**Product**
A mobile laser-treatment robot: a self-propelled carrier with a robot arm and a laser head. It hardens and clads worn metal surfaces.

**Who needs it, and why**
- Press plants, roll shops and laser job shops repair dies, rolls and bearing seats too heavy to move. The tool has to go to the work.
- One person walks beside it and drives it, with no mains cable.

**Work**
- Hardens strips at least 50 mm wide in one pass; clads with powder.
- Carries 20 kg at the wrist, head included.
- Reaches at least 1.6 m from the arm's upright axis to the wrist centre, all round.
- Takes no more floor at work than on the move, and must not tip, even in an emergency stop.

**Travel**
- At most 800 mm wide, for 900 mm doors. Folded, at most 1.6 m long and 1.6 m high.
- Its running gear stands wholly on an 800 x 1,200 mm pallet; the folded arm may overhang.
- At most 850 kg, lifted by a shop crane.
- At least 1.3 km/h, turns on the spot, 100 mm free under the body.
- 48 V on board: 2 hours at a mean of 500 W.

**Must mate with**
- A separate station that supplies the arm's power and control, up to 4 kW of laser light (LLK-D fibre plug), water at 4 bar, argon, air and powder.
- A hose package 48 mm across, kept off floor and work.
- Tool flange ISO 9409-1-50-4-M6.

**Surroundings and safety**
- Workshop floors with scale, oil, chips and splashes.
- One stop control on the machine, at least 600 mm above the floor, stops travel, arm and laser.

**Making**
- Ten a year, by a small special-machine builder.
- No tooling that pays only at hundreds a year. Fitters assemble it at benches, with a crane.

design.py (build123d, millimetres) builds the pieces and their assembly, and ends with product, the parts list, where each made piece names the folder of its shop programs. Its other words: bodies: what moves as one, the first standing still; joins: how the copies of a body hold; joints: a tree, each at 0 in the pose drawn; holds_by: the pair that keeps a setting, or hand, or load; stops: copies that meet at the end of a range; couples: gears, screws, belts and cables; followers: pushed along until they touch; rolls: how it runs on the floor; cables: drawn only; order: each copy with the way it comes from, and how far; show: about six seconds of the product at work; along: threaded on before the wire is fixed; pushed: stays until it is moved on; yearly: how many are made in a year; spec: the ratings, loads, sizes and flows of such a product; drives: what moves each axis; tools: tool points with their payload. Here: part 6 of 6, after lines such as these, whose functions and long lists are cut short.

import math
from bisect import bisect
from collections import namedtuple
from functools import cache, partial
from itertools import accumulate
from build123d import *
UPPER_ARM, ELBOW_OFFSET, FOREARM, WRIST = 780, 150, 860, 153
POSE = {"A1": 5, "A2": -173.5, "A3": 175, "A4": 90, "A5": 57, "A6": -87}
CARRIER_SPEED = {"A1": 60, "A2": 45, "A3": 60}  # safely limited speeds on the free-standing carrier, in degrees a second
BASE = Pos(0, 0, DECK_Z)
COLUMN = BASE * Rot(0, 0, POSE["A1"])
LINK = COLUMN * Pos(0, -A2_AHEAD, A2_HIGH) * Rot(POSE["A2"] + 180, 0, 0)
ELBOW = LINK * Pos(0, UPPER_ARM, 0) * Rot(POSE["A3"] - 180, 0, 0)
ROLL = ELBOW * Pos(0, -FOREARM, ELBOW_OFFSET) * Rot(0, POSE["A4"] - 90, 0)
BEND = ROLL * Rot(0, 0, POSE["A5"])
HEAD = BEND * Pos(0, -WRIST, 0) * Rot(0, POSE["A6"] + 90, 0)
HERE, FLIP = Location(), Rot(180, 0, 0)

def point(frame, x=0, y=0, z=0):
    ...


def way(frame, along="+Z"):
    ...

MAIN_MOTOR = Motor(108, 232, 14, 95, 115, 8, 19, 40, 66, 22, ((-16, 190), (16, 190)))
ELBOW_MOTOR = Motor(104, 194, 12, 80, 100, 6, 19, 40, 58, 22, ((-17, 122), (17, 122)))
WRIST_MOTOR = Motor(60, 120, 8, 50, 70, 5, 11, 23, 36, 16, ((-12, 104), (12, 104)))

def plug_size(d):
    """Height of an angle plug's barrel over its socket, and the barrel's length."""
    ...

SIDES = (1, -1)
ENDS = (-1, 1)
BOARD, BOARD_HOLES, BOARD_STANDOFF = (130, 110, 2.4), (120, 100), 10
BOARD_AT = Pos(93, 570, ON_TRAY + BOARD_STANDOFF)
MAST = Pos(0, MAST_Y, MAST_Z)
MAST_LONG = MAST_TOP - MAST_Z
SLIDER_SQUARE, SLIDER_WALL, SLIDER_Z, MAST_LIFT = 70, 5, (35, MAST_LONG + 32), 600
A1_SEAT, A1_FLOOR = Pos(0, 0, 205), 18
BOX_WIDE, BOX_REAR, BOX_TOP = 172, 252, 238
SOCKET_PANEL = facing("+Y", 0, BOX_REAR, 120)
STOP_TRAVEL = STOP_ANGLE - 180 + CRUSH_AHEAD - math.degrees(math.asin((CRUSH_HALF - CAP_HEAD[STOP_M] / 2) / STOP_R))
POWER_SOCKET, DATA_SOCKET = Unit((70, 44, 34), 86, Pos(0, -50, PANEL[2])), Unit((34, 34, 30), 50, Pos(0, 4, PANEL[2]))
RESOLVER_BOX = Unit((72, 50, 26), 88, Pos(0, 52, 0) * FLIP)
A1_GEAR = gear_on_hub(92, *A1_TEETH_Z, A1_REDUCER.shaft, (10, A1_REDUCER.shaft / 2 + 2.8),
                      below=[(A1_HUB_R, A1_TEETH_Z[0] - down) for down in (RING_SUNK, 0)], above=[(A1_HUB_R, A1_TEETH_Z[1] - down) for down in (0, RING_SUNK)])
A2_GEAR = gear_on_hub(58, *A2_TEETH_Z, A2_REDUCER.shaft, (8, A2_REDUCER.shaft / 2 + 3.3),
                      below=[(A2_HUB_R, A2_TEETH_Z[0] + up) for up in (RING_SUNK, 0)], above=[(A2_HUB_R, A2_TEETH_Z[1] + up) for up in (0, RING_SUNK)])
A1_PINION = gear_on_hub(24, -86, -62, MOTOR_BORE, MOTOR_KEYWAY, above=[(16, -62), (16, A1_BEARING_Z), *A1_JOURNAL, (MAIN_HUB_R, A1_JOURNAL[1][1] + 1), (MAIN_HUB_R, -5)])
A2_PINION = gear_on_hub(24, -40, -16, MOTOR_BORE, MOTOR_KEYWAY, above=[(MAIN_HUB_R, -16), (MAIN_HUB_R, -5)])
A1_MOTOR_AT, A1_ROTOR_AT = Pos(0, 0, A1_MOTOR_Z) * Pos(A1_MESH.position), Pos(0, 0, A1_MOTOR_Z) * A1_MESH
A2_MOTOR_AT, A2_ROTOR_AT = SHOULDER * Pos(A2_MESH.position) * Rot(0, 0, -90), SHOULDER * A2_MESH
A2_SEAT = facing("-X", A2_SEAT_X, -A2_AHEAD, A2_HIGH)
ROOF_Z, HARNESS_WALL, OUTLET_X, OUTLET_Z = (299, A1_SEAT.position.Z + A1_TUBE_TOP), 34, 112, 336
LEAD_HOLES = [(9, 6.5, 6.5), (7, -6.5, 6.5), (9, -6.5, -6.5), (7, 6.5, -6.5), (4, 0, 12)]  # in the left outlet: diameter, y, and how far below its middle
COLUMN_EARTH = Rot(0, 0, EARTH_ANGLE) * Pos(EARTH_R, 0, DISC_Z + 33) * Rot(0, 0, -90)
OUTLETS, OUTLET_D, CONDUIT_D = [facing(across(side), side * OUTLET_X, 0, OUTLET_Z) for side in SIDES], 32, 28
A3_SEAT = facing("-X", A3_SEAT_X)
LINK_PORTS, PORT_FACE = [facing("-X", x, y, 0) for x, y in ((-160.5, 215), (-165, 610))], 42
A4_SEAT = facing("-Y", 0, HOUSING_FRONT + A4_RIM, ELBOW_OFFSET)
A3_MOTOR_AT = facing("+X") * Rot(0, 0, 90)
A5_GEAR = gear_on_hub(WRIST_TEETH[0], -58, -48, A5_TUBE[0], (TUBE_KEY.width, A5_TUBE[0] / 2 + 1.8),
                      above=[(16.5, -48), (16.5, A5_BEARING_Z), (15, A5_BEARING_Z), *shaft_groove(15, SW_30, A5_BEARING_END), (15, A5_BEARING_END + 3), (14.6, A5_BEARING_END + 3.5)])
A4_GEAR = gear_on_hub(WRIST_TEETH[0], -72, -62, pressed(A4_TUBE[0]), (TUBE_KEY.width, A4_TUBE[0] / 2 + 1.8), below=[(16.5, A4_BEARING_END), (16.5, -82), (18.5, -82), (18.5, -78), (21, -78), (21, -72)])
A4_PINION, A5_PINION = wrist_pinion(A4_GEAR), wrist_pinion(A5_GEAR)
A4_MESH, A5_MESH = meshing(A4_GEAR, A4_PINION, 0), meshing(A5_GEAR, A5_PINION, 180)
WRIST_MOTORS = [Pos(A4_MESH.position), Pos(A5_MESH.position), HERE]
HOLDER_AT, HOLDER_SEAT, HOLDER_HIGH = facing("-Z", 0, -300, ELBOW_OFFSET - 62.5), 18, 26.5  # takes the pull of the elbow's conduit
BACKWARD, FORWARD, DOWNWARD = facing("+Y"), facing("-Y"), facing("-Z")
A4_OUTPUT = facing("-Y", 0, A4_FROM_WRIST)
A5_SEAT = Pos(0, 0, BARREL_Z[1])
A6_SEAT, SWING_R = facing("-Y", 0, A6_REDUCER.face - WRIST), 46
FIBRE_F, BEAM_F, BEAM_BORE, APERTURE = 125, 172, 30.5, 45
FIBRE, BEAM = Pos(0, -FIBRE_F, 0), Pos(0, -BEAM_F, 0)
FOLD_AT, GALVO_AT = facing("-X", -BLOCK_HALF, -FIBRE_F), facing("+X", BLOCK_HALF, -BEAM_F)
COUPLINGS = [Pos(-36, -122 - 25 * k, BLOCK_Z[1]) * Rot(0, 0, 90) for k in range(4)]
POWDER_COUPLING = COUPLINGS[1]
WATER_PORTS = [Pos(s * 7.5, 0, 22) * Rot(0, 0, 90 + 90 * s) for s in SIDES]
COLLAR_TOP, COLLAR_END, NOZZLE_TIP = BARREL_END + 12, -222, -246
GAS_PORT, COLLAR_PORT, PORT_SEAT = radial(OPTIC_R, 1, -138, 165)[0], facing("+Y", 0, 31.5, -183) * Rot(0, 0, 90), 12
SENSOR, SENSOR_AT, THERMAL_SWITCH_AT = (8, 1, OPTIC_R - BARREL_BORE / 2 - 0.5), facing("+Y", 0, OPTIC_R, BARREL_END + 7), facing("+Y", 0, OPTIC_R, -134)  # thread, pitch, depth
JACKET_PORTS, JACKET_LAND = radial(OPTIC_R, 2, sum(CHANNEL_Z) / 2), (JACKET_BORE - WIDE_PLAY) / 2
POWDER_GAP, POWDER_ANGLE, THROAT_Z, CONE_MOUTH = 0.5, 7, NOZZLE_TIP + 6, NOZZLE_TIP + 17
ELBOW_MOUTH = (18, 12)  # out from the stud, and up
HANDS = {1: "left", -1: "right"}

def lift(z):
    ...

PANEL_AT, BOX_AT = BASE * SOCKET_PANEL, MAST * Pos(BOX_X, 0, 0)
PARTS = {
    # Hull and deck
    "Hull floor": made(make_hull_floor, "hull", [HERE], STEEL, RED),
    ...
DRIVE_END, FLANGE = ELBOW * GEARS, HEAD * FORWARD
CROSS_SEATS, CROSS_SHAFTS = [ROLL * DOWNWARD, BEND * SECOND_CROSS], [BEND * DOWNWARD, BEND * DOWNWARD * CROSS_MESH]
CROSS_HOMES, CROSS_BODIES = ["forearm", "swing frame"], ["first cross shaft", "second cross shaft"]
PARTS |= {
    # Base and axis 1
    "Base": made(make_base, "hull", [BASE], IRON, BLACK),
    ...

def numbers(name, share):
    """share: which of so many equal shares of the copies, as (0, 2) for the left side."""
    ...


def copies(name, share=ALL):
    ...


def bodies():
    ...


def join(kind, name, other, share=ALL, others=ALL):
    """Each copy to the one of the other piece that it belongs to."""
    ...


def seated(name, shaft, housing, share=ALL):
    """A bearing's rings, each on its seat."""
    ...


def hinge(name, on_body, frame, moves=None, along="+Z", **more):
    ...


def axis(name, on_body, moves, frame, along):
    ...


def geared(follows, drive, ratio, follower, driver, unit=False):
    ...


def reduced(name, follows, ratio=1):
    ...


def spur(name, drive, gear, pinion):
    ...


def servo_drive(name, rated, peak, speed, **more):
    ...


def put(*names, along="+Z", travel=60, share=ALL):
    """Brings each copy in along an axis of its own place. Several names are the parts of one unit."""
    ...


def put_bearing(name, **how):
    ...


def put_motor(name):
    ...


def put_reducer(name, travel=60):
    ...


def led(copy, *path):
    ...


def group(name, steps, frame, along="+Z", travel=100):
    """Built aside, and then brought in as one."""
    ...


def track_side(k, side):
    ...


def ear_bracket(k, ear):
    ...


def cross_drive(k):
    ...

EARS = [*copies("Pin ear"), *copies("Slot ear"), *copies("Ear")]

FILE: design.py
HULL_ORDER = [
    *put("Hull floor"), *put("Battery cradle"), *put("Doubler"), *put("Cross member", along="+Y", travel=120), *put("Charger rail"), *put("Splash plate", along="+Y"),
    *put("Hull side left", along="+X"), *put("Hull side right", along="-X"), *put("Front plate", along="-Y"), *put("Rear plate", along="+Y"), *put("Ledge"),
    *[step for k, side in enumerate(SIDES) for step in track_side(k, side)],
    *[step for k, ear in enumerate(EARS) for step in ear_bracket(k, ear)], *put("Ear screw"),
    *[step for k, side in enumerate(SIDES) for i, end in enumerate(ENDS) for step in led(copies("Ear nut", (2 * k + i, 4)), (-side * 45, 0, 0), (0, -end * 30, 0), (0, 0, 70))],
    *put("Earth lug", share=(0, 3)), *put("Earth screw", share=(0, 3)), *put("Stop socket"), *put("Station socket"), *put("Isolator"), *put("Mains inlet"),
    *led(copies("Panel nut")[:-1], (0, -40, 0)), *led(copies("Gland")[:-1], (0, 60, 0)), *put("Receiver"), *put("Receiver screw"), *put("Fuse"), *put("Fuse box"), *put("Fuse screw"),
    *put("Tray post", travel=260), *put("Post screw"), *put("Charger", travel=260), *put("Battery stud", travel=260),
    *put("Battery", travel=260), *put("Battery clamp"), *put("Clamp nut"),
    *put("Tray", travel=140), *put("Tray screw", travel=140), *put("Motor controller", travel=140), *put("Converter", travel=140), *put("Contactor", travel=140),
    *put("Unit screw", travel=260), *put("Board spacer", travel=140), *put("Interlock board", travel=140), *put("Board screw", travel=140), *put("Lid tape"), *put("Hull lid"), *put("Lid screw"),
    *put("Deck"), *put("Front deck pin"), *put("Rear deck pin"), *put("Deck washer"), *put("Deck bolt"), *put("Lifting ring"), *put("Foot pin"),
    *put("Stalk spacer"), *put("Beacon stalk", along="+Y"), *put("Stalk screw"), *put("Beacon base"), *put("Beacon screw"), *put("Beacon lens")]
MAST_ORDER = [
    *put("Mast foot"), *put("Mast tube"),
    *group("mast box", [*put("Mast box"), *put("Stop button"), *led(copies("Panel nut")[-1:], (0, -34.5, 0), (0, 0, 60)), *led(copies("Gland")[-1:], (0, 30, 0)),
                        *put("Box plug", along="-Z", share=(0, 2)), *put("Box plug", share=(1, 2)), *put("Plug screw")], MAST, "+X"), *put("Box screw", travel=80),
    *group("mast slider", [*put("Mast slider"), *put("Mast shoe", along="-Z", travel=100), *put("Shoe screw")], MAST, travel=MAST_LONG),
    *put("Mast guide", travel=100), *put("Guide screw"), *put("Mast clamp screw"), *put("Lock bush"), *put("Lock bolt", travel=130), *put("Lock nut"), *put("Hose ring"), *put("Hose ring screw")]
BASE_ORDER = [
    *put("Column"), *put("Stop screw"), *put("Earth lug", share=(2, 3)), *put("Earth screw", share=(2, 3)),
    *group("A1 reducer", [*put_reducer("A1"), *put("A1 gear"), *put("A1 gear ring"), {"put": copies("Tube seal"), "in_place": "opened"}], COLUMN, "-Z", 120), *put("A1 output screw", travel=110),
    *group("base and stop", [*put("Base"), *[step for k in range(2) for step in group(f"end stop {k + 1}", [*put("Stop anvil", share=(k, 2)), *put("Crush tube", share=(k, 2)), *put("Stop buffer", share=(k, 2))], BASE)],
                             *put("Anvil screw", travel=80), *put("Stop block"), *put("Bonding screw")], BASE, "-Z", 120),
    *put("A1 case screw", travel=220), *put("Stop hook", along="-X"), *put("Hook screw"),
    *group("socket panel", [*put("Socket panel"), *put("Power socket"), *put("Data socket"), *put("Resolver box"), *put("Socket screw"), *put("Earth lug", share=(1, 3)), *put("Earth screw", share=(1, 3))], PANEL_AT),
    *put("Panel screw")]
INNER_SHAFT_ORDER = [
    *put("A6 shaft"), *put("A6 shaft ring", along="-Z", share=(0, 5)),
    *[step for k in range(2) for step in put("A6 shaft ring", travel=FOREARM, share=(2 * k + 1, 5)) + put("Steady bush", travel=FOREARM, share=(k, 2)) + put("A6 shaft ring", travel=FOREARM, share=(2 * k + 2, 5))],
    {"put": copies("Steady O-ring"), "in_place": "opened"}, *put("A6 key", along="+X")]
PINION_ORDER = [
    *put("Pinion cartridge"), *put_bearing("Pinion bearing", along="-Z", share=(0, 2)), *put("A5 tube", travel=200), *put("A5 mitre pinion", along="-Z"),
    *put_bearing("Pinion bearing", travel=FOREARM, share=(1, 2)), *put_bearing("Nose bearing", along="-Z"), *put("Nose bore ring"),
    *group("inner shaft", INNER_SHAFT_ORDER, DRIVE_END, travel=FOREARM), *put("Nose shim", along="-Z"), *put("A6 mitre pinion", along="-Z")]
WRIST_ORDER = [
    *put("Wrist housing"), *put("Pinion shim"), *group("wrist shafts", PINION_ORDER, DRIVE_END, travel=200), *put("Pinion cartridge screw"),
    *group("A5 reducer", put_reducer("A5") + put("A5 wheel shim", along="-Z") + put("A5 mitre wheel", along="-Z") + put("A5 wheel washer") + put("A5 wheel screw, thread lock"), ROLL),
    *put("A5 case screw"), *put_bearing("Support bearing"), *cross_drive(0),
    *put("Swing frame", along="-Z", travel=130), *put("Wrist yoke"), *put("A5 output screw"), *put("Yoke screw"), *cross_drive(1),
    *put("Cross gear", share=(0, 2)), *put("Cross gear", share=(1, 2)), *put("Cross gear ring"), *put("Wrist cover"), *put("Wrist cover screw"),
    *group("A6 reducer", put_reducer("A6") + put("A6 wheel shim", along="-Z") + put("A6 mitre wheel", along="-Z", share=(2, 3)) + put("A6 wheel washer") + put("A6 wheel screw, thread lock"), BEND * FORWARD),
    *put("A6 case screw")]
WRIST_MOTOR_ORDER = [
    *put("Motor plate"), *put_bearing("Gear bearing", along="-Z", share=(1, 2)), *put("Gear bore ring", share=(1, 2)), *put("A5 gear", along="-Z"), *put("Gear shaft ring", share=(1, 2)),
    *[step for name in ("A4", "A5") for step in put_motor(name) + put(f"{name} motor screw", travel=130) + put(f"{name} pinion", along="-Z")],
    *put("Set screw", travel=12, share=(0, 3)), *put("Set screw", travel=12, share=(1, 3)), *put("Second set screw", travel=12),
    *group("A6 motor", put_motor("A6") + put("Coupling", along="-Z") + put("Set screw", share=(2, 3)), DRIVE_END), *put("A6 motor screw", travel=130)]
FOREARM_ORDER = [
    *put("Arm housing"), *put("Conduit holder"), *group("A3 reducer", put_reducer("A3"), ELBOW * A3_SEAT), *put("A3 case screw"), *group("A3 motor", put_motor("A3"), ELBOW * A3_MOTOR_AT), *put("A3 motor screw", travel=200),
    *group("A4 shaft", [*put("A4 tube"), *put("Gear shaft ring", share=(0, 2)), *put_bearing("Gear bearing", share=(0, 2)), *put("A4 key", along="+X")], DRIVE_END, travel=340),
    *put("Gear bore ring", travel=100, share=(0, 2)), *put("A4 gear", travel=100), *put_reducer("A4", 160), *put("A4 case screw", travel=130),
    *group("forearm adapter", put("Forearm adapter") + put_bearing("Forearm bearing", along="-Z", travel=100), ROLL * A4_OUTPUT), *put("A4 output screw", travel=120),
    *put("Forearm", along="-Z"), *put("Forearm rear screw"),
    *group("wrist", WRIST_ORDER, DRIVE_END, "-Z", FOREARM), *put("Forearm front screw"), *put("Tube lip seal"),
    *led(["A5 key-1"], [8 * v for v in way(DRIVE_END, "+X")], [70 * v for v in way(DRIVE_END)]), *put("Plate pin"),
    *group("wrist motors", WRIST_MOTOR_ORDER, DRIVE_END), *put("Plate screw", travel=140), *put("Grease plug", travel=20), *put("A3 plug"),
    *led([copy for name in ("A4", "A5", "A6") for copy in copies(f"{name} plug")], [10 * v for v in way(DRIVE_END, "+Y")], [90 * v for v in way(DRIVE_END)])]
HEAD_ORDER = [
    *put("Optics block"), *put("Changer cup", along="-Z"), *put("Cup screw"), *put("Fold mirror", travel=80), *put("Galvanometer", "Scan mirror", travel=80), *put("Mirror screw"),
    *put("Hose coupling"), *put("Powder coupling"), *put("Head socket"), *put("Head socket screw"), *put("Collimator"), *put("Pyrometer"), *put("Focus lens", along="-Z"), *put("Lens ring", along="-Z"),
    *group("lens barrel", [*put("Lens barrel"), {"put": copies("Jacket seal"), "in_place": "opened"}, *put("Water jacket")], HEAD, "-Z"), *put("Barrel screw", travel=90), *put("Cover glass"),
    *group("collar", [*put("Collar"), *put("Inner cone", travel=90), *put("Nozzle", along="-Z")], HEAD, "-Z"), *put("Collar screw"), *put("Water elbow"), *put("Gas elbow"), *put("Collar sensor"), *put("Thermal switch"),
    *put("Clamp rod"), *put("Hose clamp", share=(0, 2)), *put("Hose clamp", share=(1, 2)), *put("Rod screw", travel=80),
    *[step for k in range(2) for step in group(f"clamp cap {k + 1}", [*put("Clamp cap", share=(k, 2)), *put("Clamp jaw", along="+Y", share=(k, 2)), *put("Jaw screw", share=(k, 2)),
                                                                   *put("Draw screw", share=(k, 2))], HEAD, "-Y")],
    *put("Clamp cap screw", travel=90), *put("Shroud post"), *put("Shroud", along="-Y", travel=170), *put("Thumb screw")]
ARM_ORDER = [
    *group("A2 reducer", put_reducer("A2") + put("A2 gear", along="-Z") + put("A2 gear ring"), COLUMN * A2_SEAT, travel=130), *put("A2 case screw"),
    *[step for k, (name, pinion) in enumerate((("A1", group("A1 pinion", put("A1 pinion") + put_bearing("A1 pinion bearing"), COLUMN, "-Z")), ("A2", put("A2 pinion", along="-Z", travel=90))))
      for step in group(f"{name} motor", put_motor(name) + pinion + put("Pinion screw", share=(k, 2)), PARTS[f"{name} motor"].places[0])
      + put(f"{name} motor screw", travel=260)],
    *put("Upper arm", along="-X"), *put("Grommet"), *put("Lead grommet"), *put("A2 output washer"), *put("A2 output screw", travel=90),
    *group("forearm", FOREARM_ORDER, ELBOW, "+X", 20), *put("A3 output washer"), *put("A3 output screw", travel=80), *put("Hub cover"), *put("Hub cover screw"),
    *put("A1 plug", travel=30), *put("A2 plug", travel=30), *put("Oil plug"),
    *put("Flange pin"), *put("Head plate"), *put("Changer stud"), *put("Flange screw"), *put("Changer pin"), *group("head", HEAD_ORDER, FLANGE), *put("Changer screw", travel=40)]


def lead(d, *runs, finish="black rubber"):
    """Each run is a body, its frame and points in that frame."""
    stations = [(body, Vector(point(frame, *p))) for body, frame, *points in runs for p in points]
    heading = lambda k: (stations[min(k + 1, len(stations) - 1)][1] - stations[k][1]).normalized() if k == 0 else (stations[k][1] - stations[k - 1][1]).normalized()
    tangent = lambda k: (heading(k) + heading(min(k + 1, len(stations) - 1))).normalized()
    return {"d": d, "finish": finish, "through": [[body, [round(v, 2) for v in at], [round(v, 4) for v in tangent(k)]] for k, (body, at) in enumerate(stations)]}


def hull_lead(d, *points, finish="black rubber"):
    return lead(d, ("hull", HERE, *points), finish=finish)


def to_board(x, edge):
    """A terminal on the interlock board's front or rear edge."""
    return point(BOARD_AT, x, edge * (BOARD[1] / 2 - 5), 8)


def into_plug(name, k, size):
    """The last run of a motor's lead."""
    high, long = plug_size(size)
    entry = PARTS[f"{name} plug"]
    return entry.body, entry.places[k], (0, long + 14, high), (0, long, high)


def through_a1(socket, k, side, u, v):
    """From a socket up through the hollow of axis 1 and out of the column; u and v are its place in the bundle."""
    x, z = 7 * k - 7, SOCKET_PANEL.position.Z + 50 * (socket is POWER_SOCKET) - 52 * (socket is RESOLVER_BOX)
    y, r, top = BOX_REAR - RESOLVER_BOX.size[2] * (socket is RESOLVER_BOX), 9 + min(v, 7), OUTLET_Z - v
    return [("hull", BASE, (2 * x, y, z), (2 * x, y - 50, z), (side * 11, 50 + u, 100), (side * r, u, 170)),
            ("column", COLUMN, (side * r, u, 296), (side * (r + 11), u, top - 11), (side * 52, u, top), (side * 100, u, top), (side * (OUTLET_X + 4 * (side > 0)), u, top))]


def hose(start, end, *points):
    """A tube in the head, from one elbow to another or to a coupling."""
    out, up = ELBOW_MOUTH
    return lead(6, ("head", HEAD * start, (0, out, up), (0, out + 14, up)), ("head", HEAD, *points), ("head", HEAD * end, (0, out + 14, up - 3 * (end in COUPLINGS)), (0, out, up)), finish=BLUE)


LIVE, EARTH, BLUE = "red rubber", "#7fb020 rubber", "#2a50c8 plastic"
HOLDER_RING = ELBOW * HOLDER_AT * lift(HOLDER_HIGH)
BUNDLE_END = (36, -298, 61)  # under the arm housing, where the leads part
#   48 V, 112 A for seconds: four batteries in series, 100 A fuse, isolator, contactor, motor controller; leads of 16 mm2 (d 8).
#   Charging: 230 V from the fused inlet, whose earth goes to the hull (d 7, d 4); the charger feeds the batteries through the 15 A way of the fuse box (d 5).
#   24 V, 6 A: converter, fed behind the isolator through the 10 A way; it supplies the interlock board, and that the receiver and the beacon (d 5).
#   Track motors: one channel of the controller each, 56 A peak (d 8); their brakes hang on the board's outputs and their encoders on the controller (d 5).
#   First stop channel: the coils of contactor and brakes are fed through stop button, receiver, station socket and the charger's inhibit contact, in series;
#   the brakes also through the controller's brake relay, which closes only while it holds the motors. The board reads back the contactor's mirror contact.
#   Second stop channel: stop button and receiver, in series with the controller's safe torque off. The receiver's travel commands go to the controller.
#   Station socket: the button's other two contacts lie in the station's two stop channels, which cut the arm's drives and the laser; the station can't run without this plug.
#   It closes the travel loop only with the arm stowed and the laser off; with the station unplugged, the socket's cap does.
# Rails of the arm, from the station's controller, which has the six drivers, their fuses and the two-channel stop circuit
#   400 V, 16 A peak a phase, 24 V, 5 A for the brakes, and earth, which is bonded to the panel and the column: power socket; one lead each to A1 and A2 (d 9), one for A3 to A6 (d 12),
#   which parts behind the elbow's conduit.
#   Resolvers: to the resolver box (24 V, 0.3 A) and from there to the data socket, the same way (d 7, d 8).
#   Galvanometer, pyrometer, collar sensor and thermal switch, 24 V, 5 A: head socket; the hose package with fibre, water and gas is unplugged for travel.
CABLES = [
    *[hull_lead(8, (side * 115, 177, 344), (side * 115, 244, 344)) for side in SIDES], hull_lead(8, (115, 1, 344), (-115, 1, 344)),
    hull_lead(8, (115, 420, 344), (112, 480, 346), (60, 640, 347), (0, 770, 347), (-9, 815, 346), (-9, 844, 345), finish=LIVE),
    hull_lead(8, (-41, 844, 345), (-41, 816, 342), (-50, 790, 312), (-46, 785, 250), (-36, 786, 215), (-24, 805, 202), finish=LIVE),
    hull_lead(8, (-14, 805, 203), (-4, 788, 225), (8, 785, 270), (40, 755, 318), (90, 735, 321), finish=LIVE),
    hull_lead(8, (112, 722, 321), (80, 680, 325), (20, 640, 305), (-15, 615, 283), finish=LIVE), hull_lead(8, (-115, 420, 344), (-112, 470, 335), (-100, 530, 283)),

    hull_lead(7, (28, 805, 200), (24, 785, 195), (12, 745, 188), (12, 540, 188), (14, 490, 205), (28, 467, 234), (70, 462, 248), (130, 462, 252), (158, 447, 256), (166, 410, 256), (166, 370, 256),
              (166, 40, 256), (166, 0, 256), (156, -50, 254), (126, -95, 238), (90, -130, 212)),
    hull_lead(4, (24, 806, 194), (24, 808, 175), (30, 822, 155), (25, 833, 150), finish=EARTH),
    hull_lead(5, (-33, 844, 345), (-33, 832, 345), (-31, 820, 338), (-30, 816, 325), (-29, 821, 313), (-28, 832, 308), (-28, 844, 308), finish=LIVE),
    hull_lead(5, (-42, 844, 308), (-38, 810, 310), (-24, 760, 335), (-4, 640, 348), (5, 440, 353), (5, 10, 353), (20, -45, 340), (70, -90, 270), (70, -125, 211), finish=LIVE),
    hull_lead(5, (-60, -135, 211), (-60, -90, 270), (-60, -45, 340), (-60, 10, 353), (-62, 330, 353), (-111, 416, 344)),
    hull_lead(5, (95, 750, 320), (50, 785, 318), (-10, 812, 292), (-28, 828, 286), (-28, 844, 286), finish=LIVE),
    hull_lead(5, (-42, 844, 286), (-42, 820, 284), (-62, 790, 290), (-66, 750, 296), (-62, 715, 284), finish=LIVE),
    hull_lead(5, (-90, 620, 282), (-92, 650, 295), (-95, 682, 284)),
    *[hull_lead(d, (x, 520, 283), (x + side * 6, y + 2, 294), (side * (u - 22), y, 286), (side * u, y, 258), (side * u, y, 229))
      for side in SIDES for d, u, x, y in ((8, 105, -40 + side * 25, 497), (5, 97, -40 + side * 12, 487))],
    hull_lead(5, to_board(28, -1), (121, 500, 266), (120, 489, 250), (116, 488, 226)),
    hull_lead(5, to_board(10, -1), (102, 503, 272), (80, 478, 290), (0, 472, 300), (-85, 474, 292), (-114, 484, 262), (-116, 488, 226)),
    hull_lead(5, (-50, 690, 284), (0, 660, 292), (42, 645, 280), to_board(-48, 1)), hull_lead(5, to_board(39, 1), (138, 650, 290), (142, 700, 328), (120, 740, 320)),
    hull_lead(5, to_board(-12, -1), (78, 505, 274), (50, 502, 294), (15, 520, 296), (-4, 545, 282)),
    hull_lead(5, to_board(-32, -1), (58, 500, 276), (35, 470, 320), (-5, 430, 353), (-25, 330, 353), (-25, 10, 353), (-25, -45, 340), (-25, -90, 270), (-25, -135, 211)),
    hull_lead(5, to_board(-46, -1), (44, 506, 268), (26, 504, 272), (18, 530, 272), (16, 640, 268), (2, 750, 266), (-12, 784, 250), (-8, 786, 190), (-20, 790, 156), (-28, 808, 150)),
    hull_lead(5, to_board(-21, 1), (62, 660, 280), (-8, 740, 272), (-24, 785, 256), (-25, 808, 248)), hull_lead(5, (-32, 808, 243), (-36, 794, 232), (-42, 794, 190), (-38, 794, 160), (-32, 808, 152)),
    lead(6, ("hull", BOX_AT, (0, 4, 275), (6, -14, 262), (14, -20, 220), (14, -20, 110), (6, -8, 58), (0, 20, 45), (0, 40, 45), (0, 62, 45)),
         ("hull", HERE, (78, 890, 440), (60, 892, 380), (10, 896, 300), (-20, 896, 256), (-28, 870, 246))),
    hull_lead(5, to_board(8, 1), (72, 660, 276), (54, 705, 272), (30, 765, 266), (11, 802, 264), (10, 825, 264), (10, 872, 264), (30, 900, 280), (68, 908, 296), (85, 896, 304)),
    hull_lead(5, (-10, 628, 282), (24, 652, 286), (46, 730, 284), (38, 790, 266), (36, 825, 264), (36, 872, 264), (52, 900, 270), (88, 908, 278), (105, 896, 284)),
    hull_lead(5, to_board(46, -1), (138, 506, 276), (115, 515, 298), (60, 560, 300), (-20, 660, 300), (-70, 780, 270), (-80, 825, 264), (-80, 870, 264), (-84, 894, 300), (-112, 894, 385), (-135, 874, 440), (-200, 858, 520), (-228, 838, 565), (-228, 838, 592)),
    lead(5, ("hull", BASE, (25, BOX_REAR - 26, 80), (25, 205, 95), (12, 215, 116), (0, BOX_REAR, 116))),
    lead(4, ("hull", PANEL_AT, (24, -50, 0), (30, -44, -16), (44, -28, -12), (44, -15, -2)), finish=EARTH),
    *[lead(d, *through_a1(socket, k, 1, u, v), ("column", COLUMN, (152, 26 + u, 336), (135, 130 + u, 352), (60, 165, 395)), into_plug("A1", k, MAIN_MOTOR.plug))
      for k, (socket, (d, u, v)) in enumerate(zip((POWER_SOCKET, RESOLVER_BOX), LEAD_HOLES))],
    *[lead(d, *through_a1(socket, k + 1, 1, u, v), ("column", COLUMN, (150, u - 5, 355), (150, u - 15, 390 + 3 * u), (120, -35, 425 + 30 * k)), into_plug("A2", k, MAIN_MOTOR.plug))
      for k, (socket, (d, u, v)) in enumerate(zip((POWER_SOCKET, RESOLVER_BOX), LEAD_HOLES[2:]))],
    lead(4, *through_a1(POWER_SOCKET, 3, 1, *LEAD_HOLES[4][1:]), ("column", COLUMN, (125, 3, 320), (126, 14, 307), (121, 30, 299)), ("column", COLUMN * COLUMN_EARTH, (26, -2, 4), (13, 0, 2.5)), finish=EARTH),
    *[lead(d, *through_a1(socket, 2 * k, -1, u, 0)) for k, (d, socket, u) in enumerate(((12, POWER_SOCKET, 5), (8, RESOLVER_BOX, -6)))],
    # Corrugated conduits round the shoulder and the elbow, with the slack for their whole ranges, and the leads inside the upper arm
    lead(CONDUIT_D, ("column", COLUMN, (-OUTLET_X, 0, OUTLET_Z), (-135, 0, OUTLET_Z + 2), (-176, -14, 341), (-236, -52, 352), (-294, -40, 406), (-338, 44, 466)),
         ("upper arm", LINK, (-320, 282, -12), (-256, 260, -2), (-206, 222, 0), (-180, 215, 0)), ("upper arm", LINK * LINK_PORTS[0], (0, 0, 0))),
    *[lead(d, ("upper arm", LINK * LINK_PORTS[0], (0, -z, 0), (1, -z, -10)), ("upper arm", LINK, (-131, 228, z), (-121, 258, z), (-128, 330, z), (-136, 480, z), (-126, 565, z), (-136, 597, z)),
           ("upper arm", LINK * LINK_PORTS[1], (-1, -z, -10), (0, -z, 0))) for d, z in ((12, 5), (8, -6))],
    lead(CONDUIT_D, ("upper arm", LINK * LINK_PORTS[1], (0, 0, 0), (0, 0, 20)), ("upper arm", LINK, (-228, 614, -14), (-280, 600, -62), (-305, 535, -88), (-308, 462, -45), (-283, 442, 30)),
         ("arm housing", ELBOW, (-225, -322, 54), (-150, -303, 61)), ("arm housing", HOLDER_RING, (-60, 0, 0), (-20, 0, 0), (0, 0, 0), (20, 0, 0)), ("arm housing", ELBOW, BUNDLE_END)),
    lead(9, ("arm housing", ELBOW, BUNDLE_END, (54, -275, 38), (56, -235, -10), (58, -175, -48), (42, -122, -42), (15, -95, -17)), into_plug("A3", 0, ELBOW_MOTOR.plug)),
    lead(7, ("arm housing", ELBOW, BUNDLE_END, (52, -240, 58), (55, -190, 40), (50, -140, 27), (15, -95, 17)), into_plug("A3", 1, ELBOW_MOTOR.plug)),
    *[lead(d, ("arm housing", ELBOW, BUNDLE_END, (45 + x / 4, -190, 80), (55 + x / 4, -100, 86), *([(x, -10, 96)] if x > 30 else [(42 + x / 5, -15, 90), (x / 2 + 20, 34, 97)])), into_plug(name, k, WRIST_MOTOR.plug))
      for name, at in zip(("A4", "A5", "A6"), WRIST_MOTORS) for k, (d, x) in enumerate(((7, at.position.X - 12), (6, at.position.X + 12)))],
    # In the head: four leads; water through the fold mirror and the barrel's jacket; purge and shielding gas to the barrel, and powder to the collar
    lead(5, ("head", HEAD, (76, -BEAM_F, 19), (80, -BEAM_F, 36), (68, -BEAM_F, 55))),
    lead(5, ("head", HEAD, (0, -BEAM_F, 185), (0, -BEAM_F, 200), (26, -196, 208), (56, -204, 160), (64, -204, 100), (64, -199, 78), (64, -189, 74))),
    *[lead(4, ("head", HEAD * BEAM * at, (0, 0, top), (0, 0, top + 12)), ("head", HEAD, (30, f, z), (x, -118, -112), (x, -132, -70), (x, -134, 10), (x, -146, 40), (x, -160, 55)))
      for at, top, f, z, x in ((SENSOR_AT, 20, -86, -146, 66), (THERMAL_SWITCH_AT, 13, -96, -126, 58))],
    hose(FOLD_AT * WATER_PORTS[0], COUPLINGS[0], (-79, -124, 78), (-78, -122, 102)), hose(FOLD_AT * WATER_PORTS[1], BEAM * JACKET_PORTS[1], (-73, -150, -56)),
    hose(BEAM * JACKET_PORTS[0], COUPLINGS[3], (62, -198, -48), (42, -217, -22), (0, -218, 8), (-42, -217, 40), (-68, -202, 72), (-78, -197, 100)),
    hose(BEAM * GAS_PORT, COUPLINGS[2], (-54, -159, -66), (-55, -165, 0), (-64, -170, 60), (-78, -172, 100)),
    hose(BEAM * COLLAR_PORT, POWDER_COUPLING, (-62, -134, -172), (-80, -140, -146), (-78, -144, -120), (-86, -150, -80), (-86, -152, -20), (-84, -149, 60), (-79, -147, 100)),
]

product = {
    "name": "Tracked laser cleaning robot",
    "yearly": 10,
    "pieces": {name: entry.listed for name, entry in PARTS.items()},
    "bodies": bodies(),
    # Screws go in with thread lock, and oil plugs, fittings and the covers of the gear cases with sealant
    "joins": [
        # MAG fillet welds in steel, TIG in aluminium
        *[[f"Hull side {hand}-1", f"{other}-1", "weld"] for hand in HANDS.values() for other in ("Hull floor", "Front plate", "Rear plate")],
        *[pair for name in ("Battery cradle", "Front plate", "Rear plate", "Doubler", "Charger rail", "Splash plate") for pair in join("weld", name, "Hull floor")],
        *[[doubler, f"Hull side {hand}-1", "weld"] for doubler, hand in zip(copies("Doubler"), HANDS.values())],
        *[[member, other, "weld"] for member in copies("Cross member") for other in copies("Doubler")],
        *[[ledge, other, "weld"] for ledge, end in zip(copies("Ledge"), ("Front", "Rear")) for other in (f"{end} plate-1", "Hull side left-1", "Hull side right-1")],
        *[[bar, ear, "weld"] for bar, ear in zip(copies("Ear bar"), EARS)],
        *[pair for name in ("Guide bulkhead", "Anchor bulkhead") for plate in ("Inner plate", "Outer plate") for pair in join("weld", name, plate)],
        *join("weld", "Frame boss", "Inner plate"), *join("weld", "Roller rail", "Outer plate"), *join("weld", "Crush tube", "Stop anvil"),
        *join("weld", "Mast tube", "Mast foot"), *join("weld", "Brace", "Brace foot"), *join("weld", "Brace", "Brace head"),
        # Dowels
        *join("press", "Front deck pin", "Deck"), *join("press", "Rear deck pin", "Deck"), *join("press", "Foot pin", "Deck"),
        *join("press", "Plate pin", "Arm housing"), *join("press", "Flange pin", "A6 reducer output"), *join("press", "Changer pin", "Changer stud"),
        # Bearings: the inner rings grip their shafts; the outer rings are pushed into H7 seats, against a shoulder but for the three that float, on A4, A5 and the A1 pinion
        *seated("Idler bearing", "Idler axle", "Idler yoke"), *seated("Drive bearing", "Sprocket shaft", "Bearing housing"), *seated("Pinion bearing", "A5 tube", "Pinion cartridge"),
        *seated("Gear bearing", "A4 tube", "Arm housing", (0, 2)), *seated("Gear bearing", "A5 gear", "Motor plate", (1, 2)), *seated("Nose bearing", "A6 shaft", "A5 mitre pinion"),
        *seated("Support bearing", "Wrist housing", "Swing frame"), *seated("Cross bearing", "Cross shaft", "Cross cartridge"), *seated("A1 pinion bearing", "A1 pinion", "Column"),
        *seated("Forearm bearing", "Forearm adapter", "Arm housing"),
        # Pieces that carry no torque
        *join("press", "Idler wheel", "Idler hub"), *join("press", "Steady O-ring", "Steady bush"), *join("press", "Steady O-ring", "A5 tube"),
        *join("press", "Tube lip seal", "A5 tube"), *join("press", "Stop buffer", "Crush tube"),
        *join("press", "Lead grommet", "Column"), *[[grommet, seat, "press"] for grommet, seat in zip(copies("Grommet"), ("Column-1", "Upper arm-1", "Upper arm-1"))],
        # Hubs, each with a key or a flat; they go on warm, with retaining compound
        *join("press", "A4 gear", "A4 tube"), *join("press", "A5 mitre pinion", "A5 tube"), *join("press", "A6 mitre pinion", "A6 shaft"),
        *[[wheel, shaft, "press"] for wheel, shaft in zip(copies("A6 mitre wheel"), copies("Cross shaft"))],
    ],
    "joints": [
        axis("A1", "hull", "column", COLUMN * A1_SEAT, "+Z"), axis("A2", "column", "upper arm", LINK, "+X"), axis("A3", "upper arm", "arm housing", ELBOW, "+X"),
        axis("A4", "arm housing", "forearm", ELBOW * A4_SEAT, "-Z"), axis("A5", "forearm", "swing frame", ROLL, "+Z"), axis("A6", "swing frame", "head", HEAD, "+Y"),
        hinge("scan", "head", HEAD * GALVO_AT, "scan mirror", range=[-10, 10]),
        hinge("stop block", "hull", BASE * A1_SEAT, range=[-STOP_TRAVEL, STOP_TRAVEL]),
        hinge("A1 input", "column", COLUMN * A1_SEAT), hinge("A1 rotor", "column", COLUMN * A1_ROTOR_AT),
        hinge("A2 input", "column", COLUMN * A2_SEAT, along="-Z"), hinge("A2 rotor", "column", COLUMN * A2_ROTOR_AT), hinge("A3 rotor", "arm housing", ELBOW * A3_MOTOR_AT),
        hinge("A4 shaft", "arm housing", DRIVE_END), hinge("A4 rotor", "arm housing", DRIVE_END * A4_MESH),
        hinge("A5 input", "forearm", ROLL * A5_SEAT), hinge("A5 shaft", "arm housing", DRIVE_END), hinge("A5 rotor", "arm housing", DRIVE_END * A5_MESH),
        # The first cross shaft lies on axis 5 and has its bearings in the wrist housing
        hinge("A6 input", "swing frame", BEND * A6_SEAT), hinge(CROSS_BODIES[1], "swing frame", CROSS_SHAFTS[1]), hinge(CROSS_BODIES[0], "swing frame", CROSS_SHAFTS[0]),
        hinge("A6 rotor", "arm housing", DRIVE_END),
        *[hinge(body, "hull", Pos(at.position), along="+X") for name in ("Sprocket", "Idler axle", "Lead roller", "Roller") for body, at in zip(PARTS[name].body, PARTS[name].places)],
        {"name": "mast lift", "type": "slide", "on": "hull", "moves": "mast slider", "at": point(MAST), "axis": [0, 0, 1], "range": [0, MAST_LIFT], "holds_by": ["Mast clamp screw-1", "Mast slider-1"]},
    ],
    "stops": [{"joint": "mast lift", "at": 0, "between": ["Lock bush-1", "Mast tube-1"]}, {"joint": "mast lift", "at": MAST_LIFT, "between": ["Mast shoe-1", "Mast guide-1"]},
              *[{"joint": "stop block", "at": end * STOP_TRAVEL, "between": ["Stop block-1", buffer]} for end, buffer in zip(ENDS, copies("Stop buffer"))]],
    "followers": [{"joint": "stop block", "between": ["Stop block-1", "Stop screw-1"], "pushed": True}],
    # The shafts of A5 and A6 run through the axes before them, so that their motors also turn when those do; the controller allows for it
    "couples": [
        reduced("A1", "A1 input", -1), spur("A1", "A1 input", A1_GEAR, A1_PINION), reduced("A2", "A2 input", -1), spur("A2", "A2 input", A2_GEAR, A2_PINION), reduced("A3", "A3 rotor"),
        reduced("A4", "A4 shaft", -1), spur("A4", "A4 shaft", A4_GEAR, A4_PINION),
        reduced("A5", "A5 input", -1), geared("A5 shaft", "A5 input", -1, "A5 mitre pinion-1", "A5 mitre wheel-1", True), spur("A5", "A5 shaft", A5_GEAR, A5_PINION),
        reduced("A6", "A6 input"), geared(CROSS_BODIES[1], "A6 input", -1, "A6 mitre wheel-2", "A6 mitre wheel-3", True), geared(*CROSS_BODIES, -1, "Cross gear-1", "Cross gear-2"),
        geared("A6 rotor", CROSS_BODIES[0], -1, "A6 mitre pinion-1", "A6 mitre wheel-1", True),
        *[{"follows": PARTS[name].body[k], "drive": f"{HANDS[side]} sprocket", "between": [f"Sprocket-{i + 1}", f"{name}-{k + 1}"], "belt": f"Track-{i + 1}"}
          for i, side in enumerate(SIDES) for name, share in (("Idler wheel", (2 * i, 4)), ("Lead roller", (i, 2)), ("Roller", (i, 2))) for k in numbers(name, share)],
    ],
    # The speeds are the arm's own. The station frees them only through the coded plug of a clamping plate or linear unit, to which the deck is bolted by its six M16 holes; there an emergency stop has the peak torques.
    # On the carrier's socket its safety controller holds A1 to A3 to CARRIER_SPEED, with ramps of 0.5 s. An emergency stop ramps down in 0.25 s and then drops the brakes.
    # Stretched out with 20 kg, A2 then takes 1700 N m of its peak and stands within 6 degrees, A1 and A3 within 8, and the carrier's weight rights 1.5 times what tips it
    "drives": [
        servo_drive("A1", 1000, 2500, 200), servo_drive("A2", 1200, 2500, 175), servo_drive("A3", 600, 1500, 190),
        servo_drive("A4", 72, 125, 430), servo_drive("A5", 72, 125, 430, **{"with": "A4"}), servo_drive("A6", 35, 70, 630, **{"with": "A5"}),
        {"joint": "scan", "by": ["Galvanometer-1", "Scan mirror-1"], "rated": 0.3, "peak": 1, "speed": 8000, "brake": False},
        *[{"joint": f"{HANDS[side]} sprocket", "by": [f"Gearmotor-{k + 1}", f"Gearmotor output-{k + 1}"], "rated": 150, "peak": 400, "speed": 250, "brake": True} for k, side in enumerate(SIDES)],
    ],
    "tools": [{"on": "A6 reducer output-1", "at": point(HEAD), "payload_kg": 20}],  # the arm's rating, of which the head already takes a part
    "rolls": {"along": [0, -1, 0], "wheels": [[f"{HANDS[side]} sprocket", f"Track-{k + 1}"] for k, side in enumerate(SIDES)]},
    "order": [*HULL_ORDER, *group("mast", MAST_ORDER, HERE), *put("Mast screw"),
              *group("brace", [*put("Brace"), *put("Brace foot", along="-Z"), *put("Brace head", along="-Z")], HERE, "-Y"), *put("Brace foot screw", travel=30), *put("Brace head screw", travel=20),
              *group("base", BASE_ORDER, BASE), *put("Foot washer"), *put("Foot bolt"), *ARM_ORDER],
    "cables": CABLES,
    "show": [
        {"light": True, "seconds": 0.2}, {"move": {"roll": 400}, "seconds": 1},
        {"move": {"mast lift": MAST_LIFT, "A2": 85, "A3": -85, "A5": -POSE["A5"]}, "seconds": round(85 / CARRIER_SPEED["A2"], 1)},
        {"move": {"A1": -25, "A2": 140, "A3": -105, "A4": -90, "A5": 36 - POSE["A5"], "A6": 87}, "seconds": 1.4},
        *[{"move": {"A1": -25 + 8 * k, "scan": 0.15 * (-1) ** k}, "seconds": 0.4, "steady": True} for k in range(1, 6)],
    ],
    "spec": {"grams": 740000, "size": [795, None, None], "volts": 48, "watts": 500, "run_hours": 2, "mates": [["A6 reducer output-1", "PCD 50"]],
             "flows": [*[{"of": "argon", "bar": 0.1, "in": point(HEAD * BEAM * port, z=-8), "out": point(HEAD * BEAM, z=NOZZLE_TIP + 2), "bore": bore} for port, bore in ((GAS_PORT, 4), (COLLAR_PORT, POWDER_GAP))],
                       {"of": "water", "bar": 4, "in": point(HEAD * BEAM * JACKET_PORTS[1], z=-8), "out": point(HEAD * BEAM * JACKET_PORTS[0], z=-8), "bore": 4}]},
}
